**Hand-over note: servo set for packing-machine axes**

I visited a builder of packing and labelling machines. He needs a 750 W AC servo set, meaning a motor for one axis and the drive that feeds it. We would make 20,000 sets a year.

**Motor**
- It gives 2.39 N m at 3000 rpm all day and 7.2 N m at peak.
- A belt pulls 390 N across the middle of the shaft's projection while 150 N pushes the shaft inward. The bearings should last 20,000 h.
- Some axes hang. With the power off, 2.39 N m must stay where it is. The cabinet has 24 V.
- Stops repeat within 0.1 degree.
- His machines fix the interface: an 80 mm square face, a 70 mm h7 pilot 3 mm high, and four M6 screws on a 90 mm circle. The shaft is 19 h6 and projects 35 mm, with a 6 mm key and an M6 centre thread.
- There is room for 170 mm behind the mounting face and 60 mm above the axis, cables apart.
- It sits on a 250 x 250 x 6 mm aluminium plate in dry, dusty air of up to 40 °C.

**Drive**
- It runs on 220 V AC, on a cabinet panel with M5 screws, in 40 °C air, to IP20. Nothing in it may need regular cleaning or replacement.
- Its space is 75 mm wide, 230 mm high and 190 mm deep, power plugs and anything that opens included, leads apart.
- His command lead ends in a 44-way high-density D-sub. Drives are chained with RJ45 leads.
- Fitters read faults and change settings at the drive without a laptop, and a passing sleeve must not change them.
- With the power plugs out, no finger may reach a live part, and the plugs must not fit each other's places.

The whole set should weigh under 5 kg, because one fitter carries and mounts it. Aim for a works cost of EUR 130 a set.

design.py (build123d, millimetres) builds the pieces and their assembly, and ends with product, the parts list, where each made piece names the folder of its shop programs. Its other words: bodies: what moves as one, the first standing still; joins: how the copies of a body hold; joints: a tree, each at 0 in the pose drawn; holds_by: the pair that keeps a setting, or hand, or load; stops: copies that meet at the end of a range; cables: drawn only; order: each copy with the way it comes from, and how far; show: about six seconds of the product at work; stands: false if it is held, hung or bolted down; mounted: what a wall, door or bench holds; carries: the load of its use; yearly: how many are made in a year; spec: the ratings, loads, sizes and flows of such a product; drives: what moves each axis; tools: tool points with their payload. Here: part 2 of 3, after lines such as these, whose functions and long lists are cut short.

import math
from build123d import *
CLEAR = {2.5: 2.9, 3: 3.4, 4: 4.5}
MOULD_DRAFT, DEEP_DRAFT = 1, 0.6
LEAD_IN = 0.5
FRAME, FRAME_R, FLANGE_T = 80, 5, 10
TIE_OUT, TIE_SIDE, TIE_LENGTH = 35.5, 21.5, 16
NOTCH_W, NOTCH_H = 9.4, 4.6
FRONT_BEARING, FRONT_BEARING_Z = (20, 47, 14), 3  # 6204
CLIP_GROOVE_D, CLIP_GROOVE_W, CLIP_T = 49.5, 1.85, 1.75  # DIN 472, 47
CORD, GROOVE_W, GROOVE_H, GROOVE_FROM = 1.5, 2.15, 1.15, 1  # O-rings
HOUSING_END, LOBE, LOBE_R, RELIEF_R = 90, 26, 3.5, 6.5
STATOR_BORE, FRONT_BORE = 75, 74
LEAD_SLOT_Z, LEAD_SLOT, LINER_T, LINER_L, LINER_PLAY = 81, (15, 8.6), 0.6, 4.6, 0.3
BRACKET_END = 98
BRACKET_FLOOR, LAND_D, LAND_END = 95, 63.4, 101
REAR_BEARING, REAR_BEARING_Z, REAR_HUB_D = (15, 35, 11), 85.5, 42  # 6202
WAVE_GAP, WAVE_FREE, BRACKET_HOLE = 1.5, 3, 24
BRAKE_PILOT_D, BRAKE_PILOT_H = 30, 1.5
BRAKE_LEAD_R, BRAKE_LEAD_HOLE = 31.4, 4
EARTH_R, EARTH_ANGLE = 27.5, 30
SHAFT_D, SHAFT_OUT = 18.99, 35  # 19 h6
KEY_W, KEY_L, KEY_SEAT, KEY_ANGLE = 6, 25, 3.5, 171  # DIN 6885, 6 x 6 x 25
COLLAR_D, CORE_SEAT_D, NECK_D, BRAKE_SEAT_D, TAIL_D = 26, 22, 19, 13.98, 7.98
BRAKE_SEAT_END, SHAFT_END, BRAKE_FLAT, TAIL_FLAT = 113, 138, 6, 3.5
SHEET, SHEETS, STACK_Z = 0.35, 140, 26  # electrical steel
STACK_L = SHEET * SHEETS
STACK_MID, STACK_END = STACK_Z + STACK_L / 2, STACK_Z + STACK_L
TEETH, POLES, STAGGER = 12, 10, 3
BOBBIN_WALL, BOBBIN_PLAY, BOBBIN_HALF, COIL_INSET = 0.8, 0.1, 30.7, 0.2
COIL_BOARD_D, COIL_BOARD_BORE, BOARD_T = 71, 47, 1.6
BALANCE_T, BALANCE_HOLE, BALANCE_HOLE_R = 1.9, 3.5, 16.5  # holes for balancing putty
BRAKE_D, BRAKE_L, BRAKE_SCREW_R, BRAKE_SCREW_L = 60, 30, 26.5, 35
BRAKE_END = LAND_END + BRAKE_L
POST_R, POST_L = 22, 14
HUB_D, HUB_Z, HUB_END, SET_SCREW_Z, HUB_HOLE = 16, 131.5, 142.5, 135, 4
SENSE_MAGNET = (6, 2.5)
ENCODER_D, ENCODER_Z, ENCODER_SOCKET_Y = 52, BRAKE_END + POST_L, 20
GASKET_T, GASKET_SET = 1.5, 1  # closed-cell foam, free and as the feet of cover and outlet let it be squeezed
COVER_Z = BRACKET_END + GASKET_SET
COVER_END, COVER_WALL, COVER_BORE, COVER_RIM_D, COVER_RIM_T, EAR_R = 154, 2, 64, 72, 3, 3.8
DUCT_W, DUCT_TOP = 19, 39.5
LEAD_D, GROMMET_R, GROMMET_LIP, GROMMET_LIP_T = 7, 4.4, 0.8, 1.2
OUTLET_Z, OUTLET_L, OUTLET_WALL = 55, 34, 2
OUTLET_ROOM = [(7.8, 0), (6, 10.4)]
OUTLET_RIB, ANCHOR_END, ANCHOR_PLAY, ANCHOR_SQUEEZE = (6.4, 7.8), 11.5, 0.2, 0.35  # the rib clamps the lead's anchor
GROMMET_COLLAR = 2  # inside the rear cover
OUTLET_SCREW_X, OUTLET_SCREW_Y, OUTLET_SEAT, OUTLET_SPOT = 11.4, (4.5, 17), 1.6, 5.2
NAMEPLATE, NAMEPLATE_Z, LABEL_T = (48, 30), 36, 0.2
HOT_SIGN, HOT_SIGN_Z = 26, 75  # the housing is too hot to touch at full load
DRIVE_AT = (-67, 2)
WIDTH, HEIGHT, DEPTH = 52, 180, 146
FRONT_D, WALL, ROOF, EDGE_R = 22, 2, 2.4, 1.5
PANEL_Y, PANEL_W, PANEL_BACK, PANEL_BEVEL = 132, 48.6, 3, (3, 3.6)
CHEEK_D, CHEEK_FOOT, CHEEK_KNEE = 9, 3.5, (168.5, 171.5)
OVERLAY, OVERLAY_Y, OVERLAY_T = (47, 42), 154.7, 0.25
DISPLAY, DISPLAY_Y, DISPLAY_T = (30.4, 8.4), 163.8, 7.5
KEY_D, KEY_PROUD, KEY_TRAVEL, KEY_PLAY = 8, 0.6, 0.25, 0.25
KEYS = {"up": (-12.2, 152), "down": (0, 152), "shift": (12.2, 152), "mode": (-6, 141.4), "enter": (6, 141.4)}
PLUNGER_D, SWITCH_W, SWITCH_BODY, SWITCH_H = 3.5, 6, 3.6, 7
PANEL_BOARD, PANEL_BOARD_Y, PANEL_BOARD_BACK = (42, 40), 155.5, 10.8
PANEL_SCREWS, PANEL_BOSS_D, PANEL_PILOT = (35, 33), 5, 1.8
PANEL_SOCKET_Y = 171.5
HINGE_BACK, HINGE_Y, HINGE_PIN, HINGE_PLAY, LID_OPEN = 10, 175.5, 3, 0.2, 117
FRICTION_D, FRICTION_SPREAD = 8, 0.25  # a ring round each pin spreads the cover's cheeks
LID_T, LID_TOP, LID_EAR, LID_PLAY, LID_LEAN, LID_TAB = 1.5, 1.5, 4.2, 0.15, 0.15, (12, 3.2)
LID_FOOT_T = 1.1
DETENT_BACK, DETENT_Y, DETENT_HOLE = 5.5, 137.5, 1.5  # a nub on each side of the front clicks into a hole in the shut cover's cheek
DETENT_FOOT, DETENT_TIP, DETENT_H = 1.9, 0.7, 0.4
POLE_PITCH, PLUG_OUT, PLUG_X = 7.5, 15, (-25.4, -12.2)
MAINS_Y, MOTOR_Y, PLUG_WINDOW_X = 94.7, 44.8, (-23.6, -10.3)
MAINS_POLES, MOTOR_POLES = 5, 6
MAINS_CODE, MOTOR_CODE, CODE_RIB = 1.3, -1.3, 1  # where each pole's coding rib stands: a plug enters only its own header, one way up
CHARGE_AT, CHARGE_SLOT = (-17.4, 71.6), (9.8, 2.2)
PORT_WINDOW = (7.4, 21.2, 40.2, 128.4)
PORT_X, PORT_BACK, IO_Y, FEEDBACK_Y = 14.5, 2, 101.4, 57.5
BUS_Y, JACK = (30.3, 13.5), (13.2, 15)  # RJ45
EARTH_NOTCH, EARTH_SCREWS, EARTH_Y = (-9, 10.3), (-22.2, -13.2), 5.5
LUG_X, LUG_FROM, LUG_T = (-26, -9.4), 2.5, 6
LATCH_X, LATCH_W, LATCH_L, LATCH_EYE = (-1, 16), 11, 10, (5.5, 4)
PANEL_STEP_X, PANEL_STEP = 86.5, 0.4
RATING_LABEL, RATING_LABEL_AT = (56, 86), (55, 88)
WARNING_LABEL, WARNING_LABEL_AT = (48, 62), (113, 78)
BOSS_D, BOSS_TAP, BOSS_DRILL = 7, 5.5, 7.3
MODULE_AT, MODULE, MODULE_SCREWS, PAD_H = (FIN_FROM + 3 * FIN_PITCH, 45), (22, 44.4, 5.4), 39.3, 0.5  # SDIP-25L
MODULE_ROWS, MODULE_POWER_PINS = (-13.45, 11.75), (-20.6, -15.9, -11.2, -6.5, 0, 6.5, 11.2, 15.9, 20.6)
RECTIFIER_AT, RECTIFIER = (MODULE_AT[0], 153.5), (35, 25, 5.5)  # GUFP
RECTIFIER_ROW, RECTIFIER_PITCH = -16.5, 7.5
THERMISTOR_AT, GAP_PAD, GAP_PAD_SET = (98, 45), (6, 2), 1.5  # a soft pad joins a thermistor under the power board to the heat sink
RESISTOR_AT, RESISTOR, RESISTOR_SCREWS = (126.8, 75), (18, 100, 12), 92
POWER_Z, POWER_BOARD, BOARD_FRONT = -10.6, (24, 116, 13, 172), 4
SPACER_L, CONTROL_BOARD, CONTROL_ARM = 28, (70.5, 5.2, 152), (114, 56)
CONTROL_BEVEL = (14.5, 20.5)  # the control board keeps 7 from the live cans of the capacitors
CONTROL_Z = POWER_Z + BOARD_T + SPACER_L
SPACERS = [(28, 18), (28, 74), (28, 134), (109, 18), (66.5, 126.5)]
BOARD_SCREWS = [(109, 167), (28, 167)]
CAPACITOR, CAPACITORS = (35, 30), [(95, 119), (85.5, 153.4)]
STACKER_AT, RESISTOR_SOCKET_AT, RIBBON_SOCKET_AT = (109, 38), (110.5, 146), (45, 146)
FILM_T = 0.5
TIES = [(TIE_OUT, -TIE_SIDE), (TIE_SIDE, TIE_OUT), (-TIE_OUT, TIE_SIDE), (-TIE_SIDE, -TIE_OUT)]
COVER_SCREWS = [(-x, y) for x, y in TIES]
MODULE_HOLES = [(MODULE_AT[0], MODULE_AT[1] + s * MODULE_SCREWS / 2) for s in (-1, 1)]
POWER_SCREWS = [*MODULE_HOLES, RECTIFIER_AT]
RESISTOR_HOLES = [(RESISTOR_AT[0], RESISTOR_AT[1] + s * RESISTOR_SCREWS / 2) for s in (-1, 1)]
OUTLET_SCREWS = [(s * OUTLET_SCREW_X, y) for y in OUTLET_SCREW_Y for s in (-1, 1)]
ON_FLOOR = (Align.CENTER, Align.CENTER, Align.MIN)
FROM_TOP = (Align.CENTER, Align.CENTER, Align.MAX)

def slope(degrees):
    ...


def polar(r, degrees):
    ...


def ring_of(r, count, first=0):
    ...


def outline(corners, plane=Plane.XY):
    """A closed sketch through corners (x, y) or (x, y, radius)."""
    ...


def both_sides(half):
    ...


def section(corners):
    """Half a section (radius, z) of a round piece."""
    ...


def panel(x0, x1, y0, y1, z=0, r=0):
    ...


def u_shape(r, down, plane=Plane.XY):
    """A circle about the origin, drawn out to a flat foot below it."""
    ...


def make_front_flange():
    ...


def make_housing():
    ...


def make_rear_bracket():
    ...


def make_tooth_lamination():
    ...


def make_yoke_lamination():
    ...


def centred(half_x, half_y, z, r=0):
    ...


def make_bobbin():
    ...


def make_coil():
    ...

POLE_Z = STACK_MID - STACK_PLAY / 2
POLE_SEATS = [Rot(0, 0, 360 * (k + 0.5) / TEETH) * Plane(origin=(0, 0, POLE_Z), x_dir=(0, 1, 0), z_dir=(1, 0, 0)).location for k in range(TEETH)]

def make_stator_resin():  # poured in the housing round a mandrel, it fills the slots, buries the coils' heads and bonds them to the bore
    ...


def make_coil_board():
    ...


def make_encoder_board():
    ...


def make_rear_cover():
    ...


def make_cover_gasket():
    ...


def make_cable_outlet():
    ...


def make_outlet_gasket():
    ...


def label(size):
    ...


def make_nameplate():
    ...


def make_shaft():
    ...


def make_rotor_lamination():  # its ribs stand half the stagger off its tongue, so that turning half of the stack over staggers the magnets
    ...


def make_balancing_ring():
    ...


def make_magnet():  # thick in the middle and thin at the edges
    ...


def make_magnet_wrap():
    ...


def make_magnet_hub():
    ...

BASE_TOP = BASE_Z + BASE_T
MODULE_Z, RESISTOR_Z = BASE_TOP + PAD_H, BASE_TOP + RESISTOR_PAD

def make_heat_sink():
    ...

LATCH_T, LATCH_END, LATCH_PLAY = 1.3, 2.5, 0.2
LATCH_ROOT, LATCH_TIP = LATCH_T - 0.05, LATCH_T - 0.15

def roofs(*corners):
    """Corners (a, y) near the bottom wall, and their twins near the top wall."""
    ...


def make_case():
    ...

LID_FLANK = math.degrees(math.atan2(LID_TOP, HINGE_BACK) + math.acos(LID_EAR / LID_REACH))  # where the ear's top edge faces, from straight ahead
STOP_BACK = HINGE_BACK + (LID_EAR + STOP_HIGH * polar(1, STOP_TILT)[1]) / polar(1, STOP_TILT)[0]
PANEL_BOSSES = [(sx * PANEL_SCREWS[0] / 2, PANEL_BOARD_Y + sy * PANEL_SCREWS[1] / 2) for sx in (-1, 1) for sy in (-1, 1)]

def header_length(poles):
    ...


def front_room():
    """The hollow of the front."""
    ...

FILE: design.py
def make_front():
    half, (notch_x, notch_y) = WIDTH / 2, EARTH_NOTCH
    with BuildPart() as front:
        extrude(panel(-half, half, 0, HEIGHT), -FRONT_D)
        chamfer(front.edges().filter_by(Axis.Y).group_by(Axis.Z)[-1], EDGE_R)
        fillet([e for e in front.edges().filter_by(Axis.Z) if e.center().X > 0], EDGE_R - 0.1)
        # The key panel lies back under the flip cover, whose cheeks run in a step on each side
        extrude(outline([(1, PANEL_Y - 0.1), (-PANEL_BACK, PANEL_Y + 0.1), (-PANEL_BACK, HEIGHT - PANEL_BEVEL[1]), (-PANEL_BACK - PANEL_BEVEL[0], HEIGHT), (1, HEIGHT)], Plane.ZY), WIDTH, both=True, mode=Mode.SUBTRACT)
        cheek = [(1, PANEL_Y - 0.1), (-PANEL_BACK, PANEL_Y + 0.1), (-CHEEK_D, PANEL_Y + CHEEK_FOOT), (-CHEEK_D, CHEEK_KNEE[0]), (-STOP_BACK, CHEEK_KNEE[1]), (-STOP_BACK, HEIGHT + 1), (1, HEIGHT + 1)]
        for s in (-1, 1):
            side = Plane.ZY.offset(-s * PANEL_W / 2)
            extrude(outline(cheek, side), -s * WALL, mode=Mode.SUBTRACT)
            with Locations(Location((s * PANEL_W / 2, HINGE_Y, -HINGE_BACK), (0, s * 90, 0))):
                Cone(FRICTION_D / 2, FRICTION_D / 2 - LEAD_IN, LID_PLAY + LID_LEAN / 2 + FRICTION_SPREAD, align=ON_FLOOR)
                Cylinder(HINGE_PIN / 2, half - PANEL_W / 2 - LEAD_IN, align=ON_FLOOR)
                with Locations((0, 0, half - PANEL_W / 2 - LEAD_IN)):
                    Cone(HINGE_PIN / 2, HINGE_PIN / 2 - LEAD_IN, LEAD_IN, align=ON_FLOOR)
            with Locations(Location((s * PANEL_W / 2, DETENT_Y, -DETENT_BACK), (0, s * 90, 0))):
                Cone(DETENT_FOOT / 2, DETENT_TIP / 2, DETENT_H, align=ON_FLOOR)
        extrude(outline([(-half - 1, -1), (notch_x, -1), (notch_x, notch_y), (-half - 1, notch_y)], Plane.XY.offset(-FRONT_D)), FRONT_D, taper=-DEEP_DRAFT, mode=Mode.SUBTRACT)
        add(front_room(), mode=Mode.SUBTRACT)
        # Windows for plugs, lamp and sockets
        x0, x1, y0, y1 = PORT_WINDOW
        with BuildSketch():
            for y, poles in ((MAINS_Y, MAINS_POLES), (MOTOR_Y, MOTOR_POLES)):
                add(panel(*PLUG_WINDOW_X, y - header_length(poles) / 2 - 0.3, y + header_length(poles) / 2 + 0.3, r=0.5))
            with Locations(CHARGE_AT):
                SlotOverall(*CHARGE_SLOT)
            add(panel(x0, x1, y0, y1, r=0.8))
            with Locations(*[(CONTROL_Z - JACK[0] / 2, y) for y in BUS_Y]):
                Rectangle(JACK[0] + 0.8, JACK[1] + 0.6)
        extrude(amount=-WALL, mode=Mode.SUBTRACT)
        extrude(panel(x0 - 1.5, PORT_X - 4.9, y0 - 1, FEEDBACK_Y + 16.7, -WALL), -1.4)
        with BuildSketch(Plane.XY.offset(-PANEL_BACK)):
            with Locations((0, DISPLAY_Y)):
                Rectangle(DISPLAY[0] + 0.6, DISPLAY[1] + 0.6)
            with Locations(*KEYS.values()):
                Circle(KEY_D / 2 + KEY_PLAY)
        extrude(amount=-WALL, mode=Mode.SUBTRACT)
        # Bosses for the display board
        with Locations(*[(*at, -PANEL_BOARD_BACK) for at in PANEL_BOSSES]):
            Cone(PANEL_BOSS_D / 2, PANEL_BOSS_D / 2 + 0.1, PANEL_BOARD_BACK - PANEL_BACK - WALL, align=ON_FLOOR)
            Cone(PANEL_PILOT / 2, PANEL_PILOT / 2 - 0.06, 6, align=ON_FLOOR, mode=Mode.SUBTRACT)
        # Latches
        for x in LATCH_X:
            for latch in roofs((-FRONT_D, 0), (-FRONT_D, LATCH_ROOT), (-FRONT_D - LATCH_L, LATCH_TIP), (-FRONT_D - LATCH_L, 0)):
                extrude(outline(latch, Plane.ZY.offset(-x)), LATCH_W / 2, both=True)
            with Locations((x, HEIGHT / 2, -FRONT_D - LATCH_L + LATCH_END + LATCH_EYE[1] / 2)):
                Box(LATCH_EYE[0], HEIGHT, LATCH_EYE[1], mode=Mode.SUBTRACT)
    return front.part


def make_flip_cover():
    """Drawn shut, about its hinge."""
    half, foot, inner = WIDTH / 2, PANEL_Y + 0.4 - HINGE_Y, PANEL_W / 2 + LID_PLAY
    edge, lean = HINGE_BACK - CHEEK_D + 0.3, LID_LEAN
    with BuildPart() as lid:
        with BuildSketch(Plane.ZY):
            Polygon((0, 0), (edge, -6.5), (edge, foot + CHEEK_FOOT), (HINGE_BACK - PANEL_BACK, foot), (HINGE_BACK, foot), (HINGE_BACK, LID_TOP), polar(LID_EAR, LID_FLANK), align=None)
            Circle(LID_EAR)
            Circle((HINGE_PIN + HINGE_PLAY) / 2, mode=Mode.SUBTRACT)
            with Locations((HINGE_BACK - DETENT_BACK, DETENT_Y - HINGE_Y)):
                Circle(DETENT_HOLE / 2, mode=Mode.SUBTRACT)
        extrude(amount=half, both=True)
        fillet([e for e in lid.edges().filter_by(Axis.Y).group_by(Axis.Z)[-1]], 1)
        roof = HINGE_BACK - LID_T
        extrude(outline([(-inner - lean, -LID_EAR - 1), (inner + lean, -LID_EAR - 1), (inner, roof), (-inner, roof)], Plane.XZ), HEIGHT, both=True, mode=Mode.SUBTRACT)
        # Finger tab, and the foot that stops on the front below the overlay and keeps the cover off the keys
        extrude(panel(-LID_TAB[0] / 2, LID_TAB[0] / 2, foot, foot + LID_T, HINGE_BACK), LID_TAB[1], taper=MOULD_DRAFT)
        extrude(panel(-LID_TAB[0] / 2, LID_TAB[0] / 2, foot, foot + LID_FOOT_T, roof), LID_T - PANEL_BACK, taper=MOULD_DRAFT)
    return lid.part


def make_overlay():
    with BuildPart() as overlay:
        with BuildSketch():
            with Locations((0, OVERLAY_Y)):
                RectangleRounded(*OVERLAY, 0.6)
            with Locations((0, DISPLAY_Y)):
                Rectangle(DISPLAY[0] + 0.6, DISPLAY[1] + 0.6, mode=Mode.SUBTRACT)
            with Locations(*KEYS.values()):
                Circle(KEY_D / 2 + KEY_PLAY, mode=Mode.SUBTRACT)
        extrude(amount=OVERLAY_T)
    return overlay.part


KEY_RIM_D, KEY_RIM_T, KEY_GAP = 9.8, 1, 0.5  # the rim keeps the cap in, and stands clear of the wall so that no key is held down
KEY_BACK = PANEL_BACK + WALL + KEY_GAP + KEY_RIM_T
KEY_SOCKET = KEY_BACK + SWITCH_H - PANEL_BOARD_BACK


def make_key_cap():
    r, top, bore = KEY_D / 2, KEY_BACK - PANEL_BACK + KEY_PROUD, PLUNGER_D / 2 - 0.04
    with BuildPart() as cap:
        revolve(section([(bore + 0.3, 0), (KEY_RIM_D / 2, 0), (KEY_RIM_D / 2, KEY_RIM_T), (r + 0.05, KEY_RIM_T), (r, top, 0.6), (0, top), (0, KEY_SOCKET), (bore, KEY_SOCKET), (bore, 0.3)]), Axis.Z)
    return cap.part


def make_rating_label():
    return label(RATING_LABEL)


def make_warning_label():
    return label(WARNING_LABEL)


# ================================================================ drive: boards
def power_corners():
    step, back, low, high = POWER_BOARD
    return [(BOARD_FRONT, low, 1), (back, low, 1), (back, high, 1), (step, high, 1), (step, PANEL_Y - 4, 1), (BOARD_FRONT, PANEL_Y - 4, 1)]


def control_corners():
    """x is up and y runs back: the parts face the power board."""
    (back, low, high), step, front = CONTROL_BOARD, POWER_BOARD[0] - 1, BOARD_FRONT + 1
    return [(low, front, 1), (PANEL_Y - 3, front, 1), (PANEL_Y - 3, step, 1), (high, step, 1), (high, back - CONTROL_BEVEL[0], 1), (high - CONTROL_BEVEL[1], back, 1),
            (CONTROL_ARM[1], back, 1), (CONTROL_ARM[1], CONTROL_ARM[0], 1), (low, CONTROL_ARM[0], 1)]


def bare_board(corners, holes):
    with BuildPart() as board:
        extrude(outline(corners), BOARD_T)
        for d, places in holes.items():
            with Locations(*places):
                Hole(d / 2)
    return board.part


def pole_places(poles):
    return [(k - (poles - 1) / 2) * POLE_PITCH for k in range(poles)]


PINS_X, PIN_HOLE, RECTIFIER_HOLE = 10.5, 1.7, 1.4
# The pegs of the signal sockets: how far apart, how far behind the front face, and their holes
IO_POSTS, IO_PEGS_Y, PEG_HOLE = 47.04, 13.3, 3.2
FEEDBACK_POSTS, FEEDBACK_PEGS_Y, FEEDBACK_PEG_HOLE = 27.44, 9, 2.2
JACK_PEGS, JACK_PEGS_Y, JACK_BACK = 11.43, 7.85, 0.2
MAINS_PINS, MOTOR_PINS = [[(PINS_X, middle - y) for y in pole_places(poles)] for middle, poles in ((MAINS_Y, MAINS_POLES), (MOTOR_Y, MOTOR_POLES))]
RESISTOR_PINS = [(RESISTOR_SOCKET_AT[0], RESISTOR_SOCKET_AT[1] + s * 3.96) for s in (-1, 1)]
RECTIFIER_PINS = [(RECTIFIER_AT[0] + (k - 2) * RECTIFIER_PITCH, RECTIFIER_AT[1] + RECTIFIER_ROW) for k in range(5)]
IO_PEG_PLACES, FEEDBACK_PEG_PLACES, *JACK_PEG_PLACES = [[(x + s * span / 2, y) for s in (-1, 1)] for x, span, y in (
    (IO_Y, IO_POSTS, IO_PEGS_Y), (FEEDBACK_Y, FEEDBACK_POSTS, FEEDBACK_PEGS_Y), *[(x, JACK_PEGS, JACK_PEGS_Y) for x in BUS_Y])]
CONTROL_SCREWS = [(y, x) for x, y in SPACERS]
POWER_HOLES = {3.2: SPACERS + BOARD_SCREWS, 6.5: POWER_SCREWS, PIN_HOLE: MAINS_PINS + MOTOR_PINS + RESISTOR_PINS, 2: [(x + s * 5, y) for x, y in CAPACITORS for s in (-1, 1)],
               1.5: [(MODULE_AT[0] + MODULE_ROWS[0], MODULE_AT[1] + y) for y in MODULE_POWER_PINS], RECTIFIER_HOLE: RECTIFIER_PINS}
CONTROL_HOLES = {PEG_HOLE: CONTROL_SCREWS + IO_PEG_PLACES + sum(JACK_PEG_PLACES, []), FEEDBACK_PEG_HOLE: FEEDBACK_PEG_PLACES}
PANEL_CORNERS = [(sx * PANEL_BOARD[0] / 2, PANEL_BOARD_Y + sy * PANEL_BOARD[1] / 2, 1) for sx, sy in ((-1, -1), (1, -1), (1, 1), (-1, 1))]
PANEL_HOLES = {2.4: PANEL_BOSSES}


def make_power_board():
    return bare_board(power_corners(), POWER_HOLES)


def make_control_board():
    return bare_board(control_corners(), CONTROL_HOLES)


def make_display_board():
    return bare_board(PANEL_CORNERS, PANEL_HOLES)


def make_insulating_sheet():
    with BuildPart() as sheet:
        with BuildSketch():
            add(panel(FRONT_D + 0.5, POWER_BOARD[1] + 0.5, POWER_BOARD[2] - 3, POWER_BOARD[3] + 2.5, r=2))
            with Locations(*SPACERS, *BOARD_SCREWS, THERMISTOR_AT):
                Circle(BOSS_D / 2 + 0.5, mode=Mode.SUBTRACT)
            for at, size in ((MODULE_AT, MODULE), (RECTIFIER_AT, RECTIFIER)):
                with Locations(at):
                    RectangleRounded(size[0] + 1.6, size[1] + 3.6, 2, mode=Mode.SUBTRACT)
        extrude(amount=FILM_T)
    return sheet.part


# ================================================================ bought parts
def cap_screw(d, length):
    """ISO 4762."""
    head, key = {3: (5.5, 2.5), 4: (7, 3)}[d]
    with BuildPart() as screw:
        revolve(section([(0, -length), (d * 0.39, -length), (d / 2, d * 0.12 - length), (d / 2, 0), (head / 2, 0), (head / 2, d * 0.9), (head * 0.45, d), (0, d)]), Axis.Z)
        with BuildSketch(Plane.XY.offset(d)):
            RegularPolygon(key / 2, 6, major_radius=False)
        extrude(amount=-d * 0.55, mode=Mode.SUBTRACT)
    return screw.part


def pan_screw(d, length):
    """ISO 7045, and the tapping screw of 2.2."""
    head, high = {2.2: (4.2, 1.8), 2.5: (5, 2.1), 3: (5.6, 2.4), 4: (8, 3.1)}[d]
    tip = (0.2, 1.8) if d == 2.2 else (d * 0.39, d * 0.12)
    with BuildPart() as screw:
        revolve(section([(0, -length), (tip[0], -length), (d / 2, tip[1] - length), (d / 2, 0), (head / 2, 0), (head / 2, high, high * 0.6), (0, high)]), Axis.Z)
        for plane in (Plane.XZ, Plane.YZ):
            extrude(outline([(-d * 0.55, high), (-d * 0.15, high * 0.3), (d * 0.15, high * 0.3), (d * 0.55, high)], plane), d * 0.12, both=True, mode=Mode.SUBTRACT)
    return screw.part


def make_set_screw():
    with BuildPart() as screw:
        revolve(section([(0, -4), (1.15, -4), (1.5, -3.64), (1.5, 0), (0, 0)]), Axis.Z)
        with BuildSketch():
            RegularPolygon(0.75, 6, major_radius=False)
        extrude(amount=-1.56, mode=Mode.SUBTRACT)
    return screw.part


STUD_L, SPACER_TAP = 6, 7


def spacer(length):
    """Hexagon 5.5 with an M3 stud below and an M3 hole above."""
    with BuildPart() as post:
        with BuildSketch():
            RegularPolygon(5.5 / 2, 6, major_radius=False)
        extrude(amount=length)
        Cylinder(3 / 2, STUD_L, align=FROM_TOP)
        with Locations((0, 0, length)):
            Cylinder(3 / 2, SPACER_TAP, align=FROM_TOP, mode=Mode.SUBTRACT)
    return post.part


BALL_R, BALL_OUT = 3, 2


def inner_ring(size, shoulder):
    with BuildPart() as ring:
        Cylinder(shoulder / 2, size[2], align=ON_FLOOR)
        Hole(size[0] / 2)
        chamfer([e for e in ring.edges().filter_by(GeomType.CIRCLE) if e.radius < shoulder / 2 - 1], 0.5)
        with Locations((0, 0, size[2] / 2)):
            Torus(shoulder / 2 + BALL_OUT, BALL_R + 0.02, mode=Mode.SUBTRACT)
    return ring.part


def outer_ring(size, shoulder):
    """With balls, cage and both shields."""
    r, wide, inner = size[1] / 2, size[2], shoulder / 2 + 0.1
    half = [(inner, 0.8), (inner + 0.8, 0.3), (r - 3.6, 0.3), (r - 3.2, 0.8), (r - 2.8, 0.8), (r - 2.8, 0), (r - 0.5, 0), (r, 0.5)]
    with BuildPart() as ring:
        revolve(section([*half, *[(x, wide - z) for x, z in reversed(half)]]), Axis.Z)
        with Locations((0, 0, wide / 2)):
            Torus(shoulder / 2 + BALL_OUT, BALL_R)
    return ring.part


def make_circlip():
    """DIN 472, 47 x 1.75, with its lugs at the bottom."""
    with BuildPart() as clip:
        with BuildSketch():
            Circle(CLIP_GROOVE_D / 2 - 0.02)
            with Locations((0, -0.9)):
                Circle(21.1, mode=Mode.SUBTRACT)
            lugs = [polar(21, -90 + s * 25) for s in (-1, 1)]
            with Locations(*lugs):
                Circle(2.8)
                Circle(1.25, mode=Mode.SUBTRACT)
            Polygon((0, 0), polar(30, -107), polar(30, -73), align=None, mode=Mode.SUBTRACT)
        extrude(amount=CLIP_T)
    return clip.part


def make_wave_spring():
    """Three waves, squeezed to half their free height, at which they press with 50 N."""
    thick, rise, inner, outer, steps = 0.4, WAVE_GAP + 0.2 - 0.4, 14.8, 17.3, 35
    with BuildPart() as spring:
        lifts = [rise * (1 - math.cos(math.radians(30 * k))) / 2 for k in range(steps + 1)]
        loft([Rot(0, 0, 10 * k) * section([(inner, z), (outer, z), (outer, z + thick), (inner, z + thick)]) for k, z in enumerate(lifts)], ruled=True)
    return spring.part


def o_ring(bore):
    with BuildPart() as ring:
        Torus((bore + CORD) / 2, CORD / 2)
    return ring.part


def make_shaft_key():
    with BuildPart() as key:
        extrude(u_shape(KEY_W / 2, KEY_L - KEY_W / 2), KEY_W, dir=(0, 0, 1))
        chamfer(key.faces().sort_by(Axis.Z)[-1].edges(), 0.25)
    return key.part


def make_sense_magnet():
    with BuildPart() as magnet:
        Cylinder(SENSE_MAGNET[0] / 2, SENSE_MAGNET[1], align=ON_FLOOR)
        chamfer(magnet.edges().filter_by(GeomType.CIRCLE), 0.15)
    return magnet.part


BRAKE_PLATE, BRAKE_DISC, BRAKE_ARMATURE, BRAKE_GAP = 3, 4.3, 4, 0.15
BRAKE_POLES = BRAKE_PLATE + BRAKE_DISC + BRAKE_ARMATURE + BRAKE_GAP
BRAKE_LEADS_AT = 16


def make_brake_coil():
    """Potted in its groove, with the bush through which its leads leave."""
    with BuildPart() as coil:
        revolve(section([(12, BRAKE_POLES), (22.5, BRAKE_POLES), (22.5, BRAKE_L - 9), (12, BRAKE_L - 9)]), Axis.Z)
        with Locations(Location((0, 20, BRAKE_LEADS_AT), (-90, 0, 0))):
            Cylinder(2.8, BRAKE_D / 2 - 20, align=ON_FLOOR)
    return coil.part


def make_brake_body():
    """Fixed plate, three sleeves, armature and coil body."""
    r, armature = BRAKE_D / 2, BRAKE_PLATE + BRAKE_DISC
    with BuildPart() as brake:
        for bore, z0, z1 in ((BRAKE_PILOT_D / 2, 0, BRAKE_PLATE), (13, armature, armature + BRAKE_ARMATURE), (8, BRAKE_POLES, BRAKE_L)):
            revolve(section([(bore, z0), (r, z0), (r, z1), (bore, z1)]), Axis.Z)
        with PolarLocations(BRAKE_SCREW_R, 3):
            Cylinder(2.8, BRAKE_L, align=ON_FLOOR)
            Hole(3.2 / 2)
        with Locations((0, 0, BRAKE_L)), PolarLocations(POST_R, 3, -90):
            Cylinder(3 / 2, STUD_L + 1.5, align=FROM_TOP, mode=Mode.SUBTRACT)
        add(make_brake_coil(), mode=Mode.SUBTRACT)
    return brake.part


def make_brake_disc():
    with BuildPart() as disc:
        Cylinder(21.5, BRAKE_DISC - BRAKE_GAP * 2, align=ON_FLOOR)
        Cylinder(11, BRAKE_DISC + 3.2, align=ON_FLOOR)
        with BuildSketch():
            Circle(BRAKE_SEAT_D / 2 + 0.02)
            add(panel(-10, 10, BRAKE_FLAT + 0.02, 10), mode=Mode.SUBTRACT)
        extrude(amount=BRAKE_L, mode=Mode.SUBTRACT)
    return disc.part


def grommet_neck(wall):
    """Outer lip and neck: z runs in along the lead from the wall's outer face, and the flat foot is toward -y."""
    with BuildPart() as neck:
        extrude(u_shape(GROMMET_R + GROMMET_LIP, GROMMET_R), GROMMET_LIP_T, dir=(0, 0, -1))
        extrude(u_shape(GROMMET_R + 0.15, GROMMET_R), wall + ANCHOR_PLAY, dir=(0, 0, 1))
    return neck.part


def make_grommet():
    with BuildPart() as grommet:
        add(grommet_neck(COVER_WALL))
        extrude(u_shape(GROMMET_R + GROMMET_COLLAR, GROMMET_R, Plane.XY.offset(COVER_WALL + ANCHOR_PLAY)), GROMMET_COLLAR, dir=(0, 0, 1))
        Hole(LEAD_D / 2)
    return grommet.part


def make_lead_anchor():
    """One block bears on the outlet's front wall and one on its rib, which squeezes the neck between them."""
    (foot, _), (crown, roof) = OUTLET_ROOM
    block = both_sides([(foot - ANCHOR_PLAY, -GROMMET_R), (crown - ANCHOR_PLAY, roof - ANCHOR_PLAY - GROMMET_R)])
    front, rear = OUTLET_RIB[0] - ANCHOR_PLAY, OUTLET_RIB[1] + ANCHOR_PLAY
    with BuildPart() as anchor:
        add(grommet_neck(OUTLET_WALL))
        for z0, z1 in ((OUTLET_WALL + ANCHOR_PLAY, front), (rear, ANCHOR_END)):
            extrude(outline(block, Plane.XY.offset(z0)), z1 - z0)
        extrude(u_shape(GROMMET_R + ANCHOR_SQUEEZE, GROMMET_R, Plane.XY.offset(front)), rear - front, dir=(0, 0, 1))
        Hole(LEAD_D / 2)
    return anchor.part


def make_slot_liner():  # keeps the cores off the edges of the housing's slot
    with BuildPart() as liner:
        with BuildSketch():
            SlotOverall(*[size + 0.1 for size in LEAD_SLOT])
            SlotOverall(*[size - 2 * LINER_T for size in LEAD_SLOT], mode=Mode.SUBTRACT)
        extrude(amount=-LINER_L)
    return liner.part


def make_lead_sleeve():
    with BuildPart() as sleeve:
        Cylinder(BRAKE_LEAD_HOLE / 2 + 0.05, LAND_END - BRACKET_FLOOR + 1, align=FROM_TOP)
        Hole(BRAKE_LEAD_HOLE / 2 - 0.4)
    return sleeve.part


def make_earth_lug():
    with BuildPart() as lug:
        with BuildSketch():
            Circle(3)
            add(panel(0, 7, -1.6, 1.6))
            Circle(1.6, mode=Mode.SUBTRACT)
        extrude(amount=0.8)
        with Locations(Location((4.5, 0, 1.6), (0, 90, 0))):
            Cylinder(1.6, 4.5, align=ON_FLOOR)
    return lug.part


def make_hot_sign():
    """A warning triangle, its point up."""
    half, high = HOT_SIGN / 2, polar(HOT_SIGN, 60)[1]
    with BuildPart() as sign:
        extrude(outline([(-half, -high / 2, 1.5), (half, -high / 2, 1.5), (0, high / 2, 1.5)]), LABEL_T)
    return sign.part


def lead_plug(columns, rows):
    """A free plug of 4.2 pitch with its boot and latch; the lead enters at y = 0."""
    wide, high = columns * 4.2 + 1.5, rows * 4.2 + 1.5
    with BuildPart() as plug:
        extrude(panel(-wide / 2, wide / 2, 0, 22, r=1), high)
        with BuildSketch(Plane.XZ.offset(-22)):
            with Locations((0, high / 2)), GridLocations(4.2, 4.2, columns, rows):
                Rectangle(3.4, 3.4)
                Circle(1, mode=Mode.SUBTRACT)
        extrude(amount=-9)
        extrude(outline([(12, high), (15, high), (15, high + 1.2), (29, high + 1.2), (29, high + 2.4), (8, high + 2.4), (8, high + 1.2), (12, high + 1.2)], Plane.YZ), 2, both=True)
    return plug.part


def wire_socket(wide, deep, high):
    """A shrouded, keyed header on z = 0, open upward."""
    with BuildPart() as socket:
        Box(wide, deep, high, align=ON_FLOOR)
        with Locations((0, 0, 1)):
            Box(wide - 1.2, deep - 1.2, high, align=ON_FLOOR, mode=Mode.SUBTRACT)
            with Locations((0, deep / 2, 0)):
                Box(wide / 3, 2, high, align=ON_FLOOR, mode=Mode.SUBTRACT)
    return socket.part


def wire_plug(wide, deep, high):
    """The plug for that header, with its key rib."""
    with BuildPart() as plug:
        with Locations((0, 0, 1)):
            Box(wide - 1.14, deep - 1.14, high, align=ON_FLOOR)
            with Locations((0, deep / 2 - 0.5, 0)):
                Box(wide / 3 - 0.2, 1, high, align=ON_FLOOR)
    return plug.part


SMALL_SOCKET, LARGE_SOCKET = (8.25, 4.25, 4.05), (13.8, 8, 9)  # JST BM04B-GHS, and a header of 7.92 pitch
HEADER_X, HEADER_Z = (POWER_Z - 8.8, POWER_Z), (-0.5, -13)
NOSE_W, POCKET_L, PIN_L = 5.6, 9, 5.5
PIN_W, PIN_X, PIN_TAIL = 1.2, -15.3, 1.2
ENTRY_X, ENTRY_D, ENTRY_DEEP, TOOL_X, TOOL_SLOT = -16, 3.4, 9, -22.4, (2.8, 3.2, 8)
CONTACT_T, CONTACT_GRIP = 0.5, 0.02


def make_header_pin():
    """A square pin, bent at a right angle into the power board."""
    r, tip, tail = PIN_W / 2, HEADER_Z[0] - POCKET_L + PIN_L, POWER_Z + BOARD_T + PIN_TAIL
    with BuildPart() as pin:
        extrude(outline([(PIN_X - r, tip), (PIN_X - r, -PINS_X - r, PIN_W + 0.3), (tail, -PINS_X - r), (tail, r - PINS_X), (PIN_X + r, r - PINS_X, 0.3), (PIN_X + r, tip)], Plane.XZ), r, both=True)
        chamfer(pin.faces().sort_by(Axis.Z)[-1].edges(), 0.3)
    return pin.part


def make_plug_contact():
    bore, foot = PIN_W - 2 * CONTACT_GRIP, HEADER_Z[0] - POCKET_L + 0.5
    wide, root, bar = bore + 2 * CONTACT_T, foot + PIN_L, ENTRY_X + ENTRY_D / 2 - CONTACT_T
    with BuildPart() as contact:
        with Locations((PIN_X, 0, foot)):
            Box(wide, wide, PIN_L + CONTACT_T, align=ON_FLOOR)
            Box(bore, bore, PIN_L, align=ON_FLOOR, mode=Mode.SUBTRACT)
        chamfer(contact.faces().sort_by(Axis.Z)[0].inner_wires()[0].edges(), 0.3)
        extrude(panel(bar, bar + CONTACT_T, -wide / 2, wide / 2, root), PLUG_OUT - ENTRY_DEEP / 2 - root)
    return contact.part


def power_header(poles, code):
    """Finger-safe: each pin lies deep in a pocket of its own, which has a coding rib."""
    (x0, x1), (z0, z1), half, pin = HEADER_X, HEADER_Z, header_length(poles) / 2, make_header_pin()
    with BuildPart() as header:
        extrude(panel(x0, x1, -half, half, z0), z1 - z0)
        for y in pole_places(poles):
            extrude(panel(x0 + 1, PLUG_X[1], y - NOSE_W / 2 - 0.1, y + NOSE_W / 2 + 0.1, z0), -POCKET_L, mode=Mode.SUBTRACT)
        with Locations(*[(0, y, z0 - POCKET_L) for y in pole_places(poles)]):
            with Locations((PLUG_X[1], code)):
                Box(2 * CODE_RIB, CODE_RIB, POCKET_L, align=ON_FLOOR)
        with Locations(*[(0, y) for y in pole_places(poles)]):
            add(pin, mode=Mode.SUBTRACT)
    return header.part


def power_plug(poles, code):
    """A spring-clamp plug: a round entry for the wire and a square one for the tool at each pole."""
    (x0, x1), half, contact = PLUG_X, poles * POLE_PITCH / 2 - 0.1, make_plug_contact()
    with BuildPart() as plug:
        extrude(outline([(x0, 0.3), (x1, 0.3), (x1, PLUG_OUT, 0.8), (x0 + 5.4, PLUG_OUT), (x0 + 5.4, PLUG_OUT - 0.6), (x0, PLUG_OUT - 0.6, 0.5)], Plane.XZ), half, both=True)
        for y in pole_places(poles):
            extrude(panel(HEADER_X[0] + 0.96, x1, y - NOSE_W / 2, y + NOSE_W / 2, 0.3, 1), HEADER_Z[0] - POCKET_L - 0.3)
        with Locations(*[(0, y) for y in pole_places(poles)]):
            with Locations((ENTRY_X, 0, PLUG_OUT)):
                Cone(ENTRY_D / 2, ENTRY_D / 2 + 0.5, 1, align=FROM_TOP, mode=Mode.SUBTRACT)
                Cylinder(ENTRY_D / 2, ENTRY_DEEP, align=FROM_TOP, mode=Mode.SUBTRACT)
            with Locations((TOOL_X, 0, PLUG_OUT)):
                Box(*TOOL_SLOT, align=FROM_TOP, mode=Mode.SUBTRACT)
            with Locations((PIN_X, 0, HEADER_Z[0] - POCKET_L)):
                Box(PIN_W + 0.6, PIN_W + 0.6, PIN_L + 0.5, align=ON_FLOOR, mode=Mode.SUBTRACT)
            add(contact, mode=Mode.SUBTRACT)
            with Locations((x1, code, HEADER_Z[0] - POCKET_L)):
                Box(2 * CODE_RIB + 0.4, CODE_RIB + 0.2, POCKET_L + 0.3, align=ON_FLOOR, mode=Mode.SUBTRACT)
        with Locations(*[(x1, y + POLE_PITCH / 2, 0) for y in pole_places(poles)[:-1]]):
            Box(0.8, 0.4, PLUG_OUT, align=ON_FLOOR, mode=Mode.SUBTRACT)
    return plug.part

def d_shape(wide, long, z, r):
    """The D of a plug, its long side toward -x."""
    lean = wide * slope(10)
    return outline([(-wide / 2, -long / 2, r), (wide / 2, lean - long / 2, r), (wide / 2, long / 2 - lean, r), (-wide / 2, long / 2, r)], Plane.XY.offset(z))


def pegs(span, x, z, hole):
    """The two pegs with which a socket stands in the control board."""
    with BuildPart() as pair:
        with BuildSketch(Plane.YZ.offset(x)):
            with Locations((-span / 2, z), (span / 2, z)):
                Circle(hole / 2 - 0.1)
        extrude(amount=BOARD_T + 1)
    return pair.part


IO_PITCH, IO_ROWS = 2.29, [(-1.98, 15.52, 15), (0, 16.67, 15), (1.98, 15.52, 14)]  # each row's place, its top contact and its count


def make_io_socket():
    """D-sub of shell size B with 44 contacts, IEC 60807; z = 0 is the face of its flange."""
    with BuildPart() as socket:
        extrude(centred(6.25, 26.5, 0, 1), -2.8)
        extrude(panel(-6, CONTROL_Z - PORT_X, -26.5, 26.5, -2.8), -13)
        add(pegs(IO_POSTS, CONTROL_Z - PORT_X, PORT_BACK - IO_PEGS_Y, PEG_HOLE))
        with Locations((0, -IO_POSTS / 2), (0, IO_POSTS / 2)):
            Cylinder(1.4, 6, align=FROM_TOP, mode=Mode.SUBTRACT)
        extrude(d_shape(8.4, 39.2, 0, 1.8), 0.8)
    return socket.part


def make_io_insert():
    with BuildPart() as insert:
        extrude(d_shape(8.2, 39, 0.8, 1.5), 7)
        with Locations(*[(x, top - k * IO_PITCH, 7.8) for x, top, count in IO_ROWS for k in range(count)]):
            Cylinder(0.55, 1.5, align=FROM_TOP, mode=Mode.SUBTRACT)
    return insert.part


def make_feedback_socket():
    """Mini D ribbon socket with 20 contacts."""
    with BuildPart() as socket:
        extrude(panel(-4.6, CONTROL_Z - PORT_X, -16.6, 16.6, r=0.6), -14)
        add(pegs(FEEDBACK_POSTS, CONTROL_Z - PORT_X, PORT_BACK - FEEDBACK_PEGS_Y, FEEDBACK_PEG_HOLE))
        extrude(d_shape(6.6, 17.4, 0, 1.4), 5)
        extrude(d_shape(5.6, 16.4, 0, 1), 5, mode=Mode.SUBTRACT)
        for s in (-1, 1):
            with Locations((0, s * FEEDBACK_POSTS / 2)):
                Cylinder(1.25, 6, align=FROM_TOP, mode=Mode.SUBTRACT)
            with Locations((0, s * 10.6)):
                Box(6.6, 1.4, 3.6, align=ON_FLOOR)
    return socket.part


def make_feedback_insert():
    with BuildPart() as insert:
        extrude(d_shape(5.6, 16.4, 0, 1), 4.4)
        with Locations((0, 0, 1)):
            Box(1.6, 13.2, 4, align=ON_FLOOR, mode=Mode.SUBTRACT)
    return insert.part


def make_bus_jack():
    """RJ45, IEC 60603-7, its latch toward the board at x = 0."""
    wide, high = JACK
    mouth = [(-11.6, 5.95), (-4.7, 5.95), (-4.7, 3.15), (-3.1, 3.15), (-3.1, 2.05), (-1.5, 2.05)]
    with BuildPart() as jack:
        extrude(panel(-wide, 0, -high / 2, high / 2), -18)
        add(pegs(JACK_PEGS, 0, JACK_BACK - JACK_PEGS_Y, PEG_HOLE))
        extrude(outline([*mouth, *[(x, -y) for x, y in reversed(mouth)]]), -13, mode=Mode.SUBTRACT)
        for k in range(8):
            extrude(outline([(-11.6, -3), (-9.4, -12), (-11.6, -12)], Plane.XZ.offset((k - 3.5) * 1.02)), 0.22, both=True)
    return jack.part


def make_charge_lamp():
    with BuildPart() as lamp:
        extrude(panel(POWER_Z - 7.4, POWER_Z, -2.3, 2.3, -BOARD_FRONT - 1.5), -4.4)
        with Locations((POWER_Z - 5, 0, -BOARD_FRONT - 1.5)):
            Cylinder(1.5, 3, align=ON_FLOOR)
        fillet(lamp.edges().sort_by(Axis.Z)[-1], 1.3)
    return lamp.part


def make_display():
    """Three digits of seven segments each."""
    wide, high = DISPLAY[0] / 2 - 0.1, DISPLAY[1]
    with BuildPart() as display:
        Box(wide, high, DISPLAY_T, align=ON_FLOOR)
        with BuildSketch(Plane.XY.offset(DISPLAY_T)):
            with GridLocations(4.7, 1, 3, 1):
                with GridLocations(1, 2.6, 1, 3):
                    Rectangle(1.9, 0.6)
                with GridLocations(2.8, 2.6, 2, 2):
                    Rectangle(0.6, 2.1)
        extrude(amount=-0.6, mode=Mode.SUBTRACT)
    return display.part


PLUNGER_FOOT = 2.6


def make_switch_body():
    with BuildPart() as body:
        Box(SWITCH_W, SWITCH_W, SWITCH_BODY, align=ON_FLOOR)
        with Locations((0, 0, PLUNGER_FOOT - 0.8 - KEY_TRAVEL)):
            Cylinder(2.35, 0.8 + KEY_TRAVEL, align=ON_FLOOR, mode=Mode.SUBTRACT)
            Cylinder(PLUNGER_D / 2 + 0.05, SWITCH_H, align=ON_FLOOR, mode=Mode.SUBTRACT)
    return body.part


def make_switch_plunger():
    with BuildPart() as plunger:
        revolve(section([(0, PLUNGER_FOOT - 0.8), (2.3, PLUNGER_FOOT - 0.8), (2.3, PLUNGER_FOOT), (PLUNGER_D / 2, PLUNGER_FOOT), (PLUNGER_D / 2, SWITCH_H), (0, SWITCH_H)]), Axis.Z)
    return plunger.part


def make_power_module():
    wide, long, high = MODULE
    with BuildPart() as module:
        Box(wide, long, high, align=ON_FLOOR)
        with Locations((0, -MODULE_SCREWS / 2), (0, MODULE_SCREWS / 2)):
            Hole(3.3 / 2)
        # Both rows of leads, bent up to the board
        for s, row in zip((-1, 1), MODULE_ROWS):
            root, tip = s * (wide / 2 - 1), POWER_Z - MODULE_Z
            extrude(outline([(root, 2.6), (row + s * 0.3, 2.6), (row + s * 0.3, tip), (row - s * 0.3, tip), (row - s * 0.3, 3.2), (root, 3.2)], Plane.XZ), 21, both=True)
    return module.part


def make_rectifier():
    high, root, tip = RECTIFIER[2], 1 - RECTIFIER[1] / 2, POWER_TOP + 1 - MODULE_Z
    near, far = RECTIFIER_ROW + 0.25, RECTIFIER_ROW - 0.25
    with BuildPart() as rectifier:
        Box(*RECTIFIER, align=ON_FLOOR)
        Hole(3.3 / 2)
        # Five leads, bent up through the board
        for x, _ in RECTIFIER_PINS:
            lead = [(root, high / 2), (far, high / 2), (far, tip), (near, tip), (near, high / 2 + 0.5), (root, high / 2 + 0.5)]
            extrude(outline(lead, Plane.YZ.offset(x - RECTIFIER_AT[0])), 0.5, both=True)
    return rectifier.part


def make_gap_pad():
    with BuildPart() as pad:
        Cylinder(GAP_PAD[0] / 2, GAP_PAD[1])
    return pad.part


def make_capacitor():
    with BuildPart() as can:
        Cylinder(CAPACITOR[0] / 2, CAPACITOR[1], align=ON_FLOOR)
        fillet(can.edges().sort_by(Axis.Z)[-1], 1.5)
    return can.part


def make_braking_resistor():
    wide, long, high = RESISTOR
    with BuildPart() as resistor:
        Box(wide, long, 1.5, align=ON_FLOOR)
        Box(wide, long - 18, high, align=ON_FLOOR)
        with Locations((0, -RESISTOR_SCREWS / 2), (0, RESISTOR_SCREWS / 2)):
            Hole(CLEAR[3] / 2)
    return resistor.part


STACKER_ROWS, STACKER_PITCH, STACKER_SOCKET = 10, 2.54, 8.5


def make_stacking_header():
    with BuildPart() as header:
        Box(2 * STACKER_PITCH, STACKER_ROWS * STACKER_PITCH, 2.5, align=ON_FLOOR)
        with GridLocations(STACKER_PITCH, STACKER_PITCH, 2, STACKER_ROWS):
            Box(0.64, 0.64, SPACER_L - 2.5, align=ON_FLOOR)
        with Locations((0, 0, SPACER_L - STACKER_SOCKET - 0.3)):
            Box(2 * STACKER_PITCH, STACKER_ROWS * STACKER_PITCH, 2.5, align=FROM_TOP)
    return header.part


def make_stacking_socket():
    with BuildPart() as socket:
        Box(2 * STACKER_PITCH, STACKER_ROWS * STACKER_PITCH, STACKER_SOCKET, align=ON_FLOOR)
        with GridLocations(STACKER_PITCH, STACKER_PITCH, 2, STACKER_ROWS):
            Box(0.7, 0.7, STACKER_SOCKET - 2, align=ON_FLOOR, mode=Mode.SUBTRACT)
    return socket.part


# ================================================================ places
MOTOR = Plane(origin=(0, 0, FRAME / 2), x_dir=(-1, 0, 0), z_dir=(0, 1, 0)).location
ROTOR = MOTOR * Rot(0, 0, KEY_ANGLE)
SIDE = Plane(origin=(*DRIVE_AT, 0), x_dir=(0, 1, 0), z_dir=(1, 0, 0)).location
FACE = Plane(origin=(*DRIVE_AT, 0), x_dir=(1, 0, 0), z_dir=(0, -1, 0)).location
CONTROL = Plane(origin=(DRIVE_AT[0] + CONTROL_Z + BOARD_T, DRIVE_AT[1], 0), x_dir=(0, 0, 1), z_dir=(-1, 0, 0)).location
OUTLET = Pos(0, OUTLET_Z, FRAME + GASKET_SET)
FLIP = Rot(0, 180, 0)
POWER_TOP = POWER_Z + BOARD_T
COIL_BOARD_Z = POLE_Z + BOBBIN_HALF
POLE_PLACES = [MOTOR * seat for seat in POLE_SEATS]
MAGNET_ANGLES = [(half, 90 + 360 * k / POLES + (0.5 - half) * STAGGER) for half in (0, 1) for k in range(POLES)]
ENCODER_SOCKET = MOTOR * Pos(0, ENCODER_SOCKET_Y, ENCODER_Z) * FLIP
DISPLAY_SOCKET = FACE * Pos(0, PANEL_SOCKET_Y, -PANEL_BOARD_BACK - BOARD_T) * FLIP
RIBBON_SOCKET = SIDE * Pos(*RIBBON_SOCKET_AT, CONTROL_Z) * FLIP * Rot(0, 0, 90)
RESISTOR_SOCKET = SIDE * Pos(*RESISTOR_SOCKET_AT, POWER_TOP) * Rot(0, 0, 90)
EARTH_LUG = MOTOR * Pos(*polar(EARTH_R, EARTH_ANGLE), BRACKET_FLOOR) * Rot(180, 0, 90 - EARTH_ANGLE)
POWER_PLUG_AT, ENCODER_PLUG_AT = (-18, 225), (4, 250)

if __name__ == "__main__":
    tooth, yoke, core = make_tooth_lamination(), make_yoke_lamination(), make_rotor_lamination()
    bobbin, coil, magnet, balancing_ring = make_bobbin(), make_coil(), make_magnet(), make_balancing_ring()
    tie_screw, brake_screw, cover_screw = cap_screw(4, TIE_LENGTH), cap_screw(3, BRAKE_SCREW_L), cap_screw(3, 10)
    board_screw, module_screw, outlet_screw, earth_screw, panel_screw = pan_screw(3, 6), pan_screw(3, 10), pan_screw(2.5, 6), pan_screw(4, 6), pan_screw(2.2, 6.5)
    post, board_spacer, small_socket, small_plug = spacer(POST_L), spacer(SPACER_L), wire_socket(*SMALL_SOCKET), wire_plug(*SMALL_SOCKET)
    key_cap, switch, plunger, display, jack, capacitor = make_key_cap(), make_switch_body(), make_switch_plunger(), make_display(), make_bus_jack(), make_capacitor()
    header_pin, plug_contact = make_header_pin(), make_plug_contact()
    levels = [Pos(0, 0, STACK_Z + k * SHEET) for k in range(SHEETS)]
    assembly = Compound(children=[
        MOTOR * make_housing(),  # Housing-1
        MOTOR * make_front_flange(),  # Front flange-1
        MOTOR * make_rear_bracket(),  # Rear bracket-1
        *[MOTOR * Pos(*at, NOTCH_H) * FLIP * tie_screw for at in TIES],  # Tie screw
        *[MOTOR * Pos(*at, BRACKET_END) * tie_screw for at in TIES],  # Tie screw
        MOTOR * Pos(0, 0, FLANGE_T + GROOVE_FROM + GROOVE_W / 2) * o_ring(FRONT_BORE - 2.5),  # Front seal-1
        MOTOR * Pos(0, 0, HOUSING_END - GROOVE_FROM - GROOVE_W / 2) * o_ring(STATOR_BORE - 2.5),  # Rear seal-1
        MOTOR * Pos(0, 0, FRONT_BEARING_Z) * outer_ring(FRONT_BEARING, 28.6),  # Front bearing outer-1
        ROTOR * Pos(0, 0, FRONT_BEARING_Z) * inner_ring(FRONT_BEARING, 28.6),  # Front bearing inner-1
        MOTOR * Pos(0, 0, REAR_BEARING_Z) * outer_ring(REAR_BEARING, 21.4),  # Rear bearing outer-1
        ROTOR * Pos(0, 0, REAR_BEARING_Z) * inner_ring(REAR_BEARING, 21.4),  # Rear bearing inner-1
        MOTOR * Pos(0, 0, FRONT_BEARING_Z - CLIP_T) * Rot(0, 0, 10) * make_circlip(),  # Circlip-1
        MOTOR * Pos(0, 0, REAR_BEARING_Z + REAR_BEARING[2] - 0.1) * make_wave_spring(),  # Wave spring-1
        *[MOTOR * level * tooth for level in levels],  # Tooth lamination
        *[MOTOR * level * yoke for level in levels],  # Yoke lamination
        *[place * bobbin for place in POLE_PLACES],  # Bobbin
        *[place * coil for place in POLE_PLACES],  # Coil
        MOTOR * make_stator_resin(),  # Stator resin-1
        MOTOR * Pos(0, 0, COIL_BOARD_Z) * make_coil_board(),  # Coil board-1
        EARTH_LUG * make_earth_lug(),  # Earth lug-1
        ROTOR * make_shaft(),  # Shaft-1
        ROTOR * Plane(origin=(0, SHAFT_D / 2 - KEY_SEAT, KEY_L - KEY_W / 2 - SHAFT_OUT), x_dir=(-1, 0, 0), z_dir=(0, 1, 0)).location * make_shaft_key(),  # Shaft key-1
        *[ROTOR * level * (core if k < SHEETS / 2 else Pos(0, 0, SHEET) * FLIP * core) for k, level in enumerate(levels)],  # Rotor lamination
        *[ROTOR * Pos(0, 0, STACK_Z + half * STACK_L / 2) * Rot(0, 0, angle) * magnet for half, angle in MAGNET_ANGLES],  # Magnet
        *[ROTOR * Pos(0, 0, z) * balancing_ring for z in (STACK_Z - BALANCE_T, STACK_END)],  # Balancing ring
        ROTOR * Pos(0, 0, STACK_Z) * make_magnet_wrap(),  # Magnet wrap-1
        MOTOR * Pos(0, 0, LAND_END) * make_brake_body(),  # Brake body-1
        MOTOR * Pos(0, 0, LAND_END) * make_brake_coil(),  # Brake coil-1
        MOTOR * Pos(0, BRAKE_LEAD_R, LAND_END) * make_lead_sleeve(),  # Lead sleeve-1
        ROTOR * Pos(0, 0, LAND_END + BRAKE_PLATE + BRAKE_GAP) * make_brake_disc(),  # Brake disc-1
        *[MOTOR * Pos(*at, BRAKE_END) * brake_screw for at in ring_of(BRAKE_SCREW_R, 3)],  # Brake screw
        ROTOR * make_magnet_hub(),  # Magnet hub-1
        ROTOR * Pos(0, TAIL_FLAT + 4, SET_SCREW_Z) * Rot(-90, 0, 0) * make_set_screw(),  # Set screw-1
        ROTOR * Pos(0, 0, HUB_END - SENSE_MAGNET[1]) * make_sense_magnet(),  # Encoder magnet-1
        *[MOTOR * Pos(*at, BRAKE_END) * post for at in ring_of(POST_R, 3, -90)],  # Encoder post
        MOTOR * Pos(0, 0, ENCODER_Z + BOARD_T) * FLIP * make_encoder_board(),  # Encoder board-1
        *[MOTOR * Pos(*at, ENCODER_Z + BOARD_T) * board_screw for at in ring_of(POST_R, 3, -90)],  # Board screw
        EARTH_LUG * Pos(0, 0, 0.8) * board_screw,  # Board screw
        *[place * small_socket for place in (ENCODER_SOCKET, DISPLAY_SOCKET, RIBBON_SOCKET)],  # Signal socket
        *[place * small_plug for place in (ENCODER_SOCKET, DISPLAY_SOCKET, RIBBON_SOCKET)],  # Signal plug
        MOTOR * Pos(0, 0, COVER_Z - (GASKET_T + GASKET_SET) / 2) * make_cover_gasket(),  # Cover gasket-1
        MOTOR * Pos(0, 0, COVER_Z) * make_rear_cover(),  # Rear cover-1
        *[MOTOR * Pos(*at, COVER_Z + COVER_RIM_T) * cover_screw for at in COVER_SCREWS],  # Cover screw
        OUTLET * Pos(0, 0, -(GASKET_T + GASKET_SET) / 2) * make_outlet_gasket(),  # Outlet gasket-1
        OUTLET * make_cable_outlet(),  # Cable outlet-1
        *[OUTLET * Pos(*at, OUTLET_SEAT) * outlet_screw for at in OUTLET_SCREWS],  # Outlet screw
        OUTLET * Pos(0, 0, GROMMET_R) * Rot(90, 0, 0) * FLIP * make_lead_anchor(),  # Lead anchor-1
        OUTLET * Pos(0, LEAD_SLOT_Z - OUTLET_Z) * make_slot_liner(),  # Slot liner-1
        MOTOR * Pos(0, DUCT_TOP, COVER_Z + GROMMET_R) * Rot(90, 0, 0) * make_grommet(),  # Grommet-1
        Pos(*POWER_PLUG_AT) * lead_plug(3, 2),  # Power lead plug-1
        Pos(*ENCODER_PLUG_AT) * lead_plug(3, 3),  # Encoder lead plug-1
        Plane(origin=(FRAME / 2, NAMEPLATE_Z, FRAME / 2), x_dir=(0, 1, 0), z_dir=(1, 0, 0)).location * make_nameplate(),  # Nameplate-1
        Plane(origin=(FRAME / 2, HOT_SIGN_Z, FRAME / 2), x_dir=(0, 1, 0), z_dir=(1, 0, 0)).location * make_hot_sign(),  # Hot sign-1
        SIDE * make_heat_sink(),  # Heat sink-1
        SIDE * make_case(),  # Case-1
        FACE * make_front(),  # Front-1
        FACE * Pos(0, HINGE_Y, -HINGE_BACK) * Rot(-LID_OPEN, 0, 0) * make_flip_cover(),  # Flip cover-1
        FACE * Pos(0, 0, -PANEL_BACK) * make_overlay(),  # Overlay-1
        *[FACE * Pos(*at, -KEY_BACK) * key_cap for at in KEYS.values()],  # Key cap
        *[FACE * Pos(*at, -PANEL_BOARD_BACK) * switch for at in KEYS.values()],  # Key switch
        *[FACE * Pos(*at, -PANEL_BOARD_BACK) * plunger for at in KEYS.values()],  # Key plunger
        *[FACE * Pos(s * DISPLAY[0] / 4, DISPLAY_Y, -PANEL_BOARD_BACK) * display for s in (-1, 1)],  # Display
        FACE * Pos(0, 0, -PANEL_BOARD_BACK - BOARD_T) * make_display_board(),  # Display board-1
        *[FACE * Pos(*at, -PANEL_BOARD_BACK - BOARD_T) * FLIP * panel_screw for at in PANEL_BOSSES],  # Panel screw
        SIDE * Pos(*RATING_LABEL_AT, WIDTH / 2 - PANEL_STEP) * make_rating_label(),  # Rating label-1
        SIDE * Pos(*WARNING_LABEL_AT, WIDTH / 2 - PANEL_STEP) * make_warning_label(),  # Warning label-1
        SIDE * Pos(0, 0, BASE_TOP) * make_insulating_sheet(),  # Insulating sheet-1
        SIDE * Pos(*MODULE_AT, MODULE_Z) * make_power_module(),  # Power module-1
        *[SIDE * Pos(*at, MODULE_Z + MODULE[2]) * module_screw for at in MODULE_HOLES],  # Module screw
        SIDE * Pos(*RECTIFIER_AT, MODULE_Z) * make_rectifier(),  # Rectifier-1
        SIDE * Pos(*RECTIFIER_AT, MODULE_Z + RECTIFIER[2]) * module_screw,  # Module screw
        SIDE * Pos(*THERMISTOR_AT, POWER_Z - GAP_PAD_SET / 2) * make_gap_pad(),  # Gap pad-1
        SIDE * Pos(*RESISTOR_AT, RESISTOR_Z) * make_braking_resistor(),  # Braking resistor-1
        *[SIDE * Pos(*at, RESISTOR_Z + 1.5) * board_screw for at in RESISTOR_HOLES],  # Board screw
        SIDE * Pos(0, 0, POWER_Z) * make_power_board(),  # Power board-1
        *[SIDE * Pos(*at, POWER_TOP) * board_screw for at in BOARD_SCREWS],  # Board screw
        *[SIDE * Pos(*at, POWER_TOP) * capacitor for at in CAPACITORS],  # Bus capacitor
        RESISTOR_SOCKET * wire_socket(*LARGE_SOCKET),  # Resistor socket-1
        RESISTOR_SOCKET * wire_plug(*LARGE_SOCKET),  # Resistor plug-1
        SIDE * Pos(*STACKER_AT, POWER_TOP) * make_stacking_header(),  # Stacking header-1
        SIDE * Pos(*STACKER_AT, CONTROL_Z - STACKER_SOCKET) * make_stacking_socket(),  # Stacking socket-1
        *[SIDE * Pos(*at, POWER_TOP) * board_spacer for at in SPACERS],  # Board spacer
        CONTROL * make_control_board(),  # Control board-1
        *[SIDE * Pos(*at, CONTROL_Z + BOARD_T) * board_screw for at in SPACERS],  # Board screw
        FACE * Pos(0, MAINS_Y) * power_header(MAINS_POLES, MAINS_CODE),  # Mains header-1
        *[FACE * Pos(0, MAINS_Y + y) * header_pin for y in pole_places(MAINS_POLES)],  # Mains header pin
        FACE * Pos(0, MAINS_Y) * power_plug(MAINS_POLES, MAINS_CODE),  # Mains plug-1
        *[FACE * Pos(0, MAINS_Y + y) * plug_contact for y in pole_places(MAINS_POLES)],  # Mains plug contact
        FACE * Pos(0, MOTOR_Y) * power_header(MOTOR_POLES, MOTOR_CODE),  # Motor header-1
        *[FACE * Pos(0, MOTOR_Y + y) * header_pin for y in pole_places(MOTOR_POLES)],  # Motor header pin
        FACE * Pos(0, MOTOR_Y) * power_plug(MOTOR_POLES, MOTOR_CODE),  # Motor plug-1
        *[FACE * Pos(0, MOTOR_Y + y) * plug_contact for y in pole_places(MOTOR_POLES)],  # Motor plug contact
        FACE * Pos(0, CHARGE_AT[1]) * make_charge_lamp(),  # Charge lamp-1
        FACE * Pos(PORT_X, IO_Y, -PORT_BACK) * make_io_socket(),  # Command socket-1
        FACE * Pos(PORT_X, IO_Y, -PORT_BACK) * make_io_insert(),  # Command socket insert-1
        FACE * Pos(PORT_X, FEEDBACK_Y, -PORT_BACK) * make_feedback_socket(),  # Feedback socket-1
        FACE * Pos(PORT_X, FEEDBACK_Y, -PORT_BACK) * make_feedback_insert(),  # Feedback socket insert-1
        *[FACE * Pos(CONTROL_Z, y, -JACK_BACK) * jack for y in BUS_Y],  # Bus jack
        *[FACE * Pos(x, EARTH_Y, -LUG_FROM) * earth_screw for x in EARTH_SCREWS],  # Earth screw
    ])


# ================================================================ wiring, order of assembly and product
def copies(name, last, first=1):
    return [f"{name}-{k}" for k in range(first, last + 1)]


def world(place, point):
    return [round(v, 3) for v in (place * Pos(*point)).position]


def heading(place, way):
    return [round(v, 4) for v in ((place * Pos(*way)).position - place.position).normalized()]


def wire(d, finish, place, *stops):
    return {"d": d, "finish": finish, "through": [["frame", world(place, at), heading(place, way)] for at, way in stops]}


LEAD_Y, LEAD_END = FRAME / 2 + GASKET_SET + GROMMET_R, OUTLET_Z + ANCHOR_END + 1.5
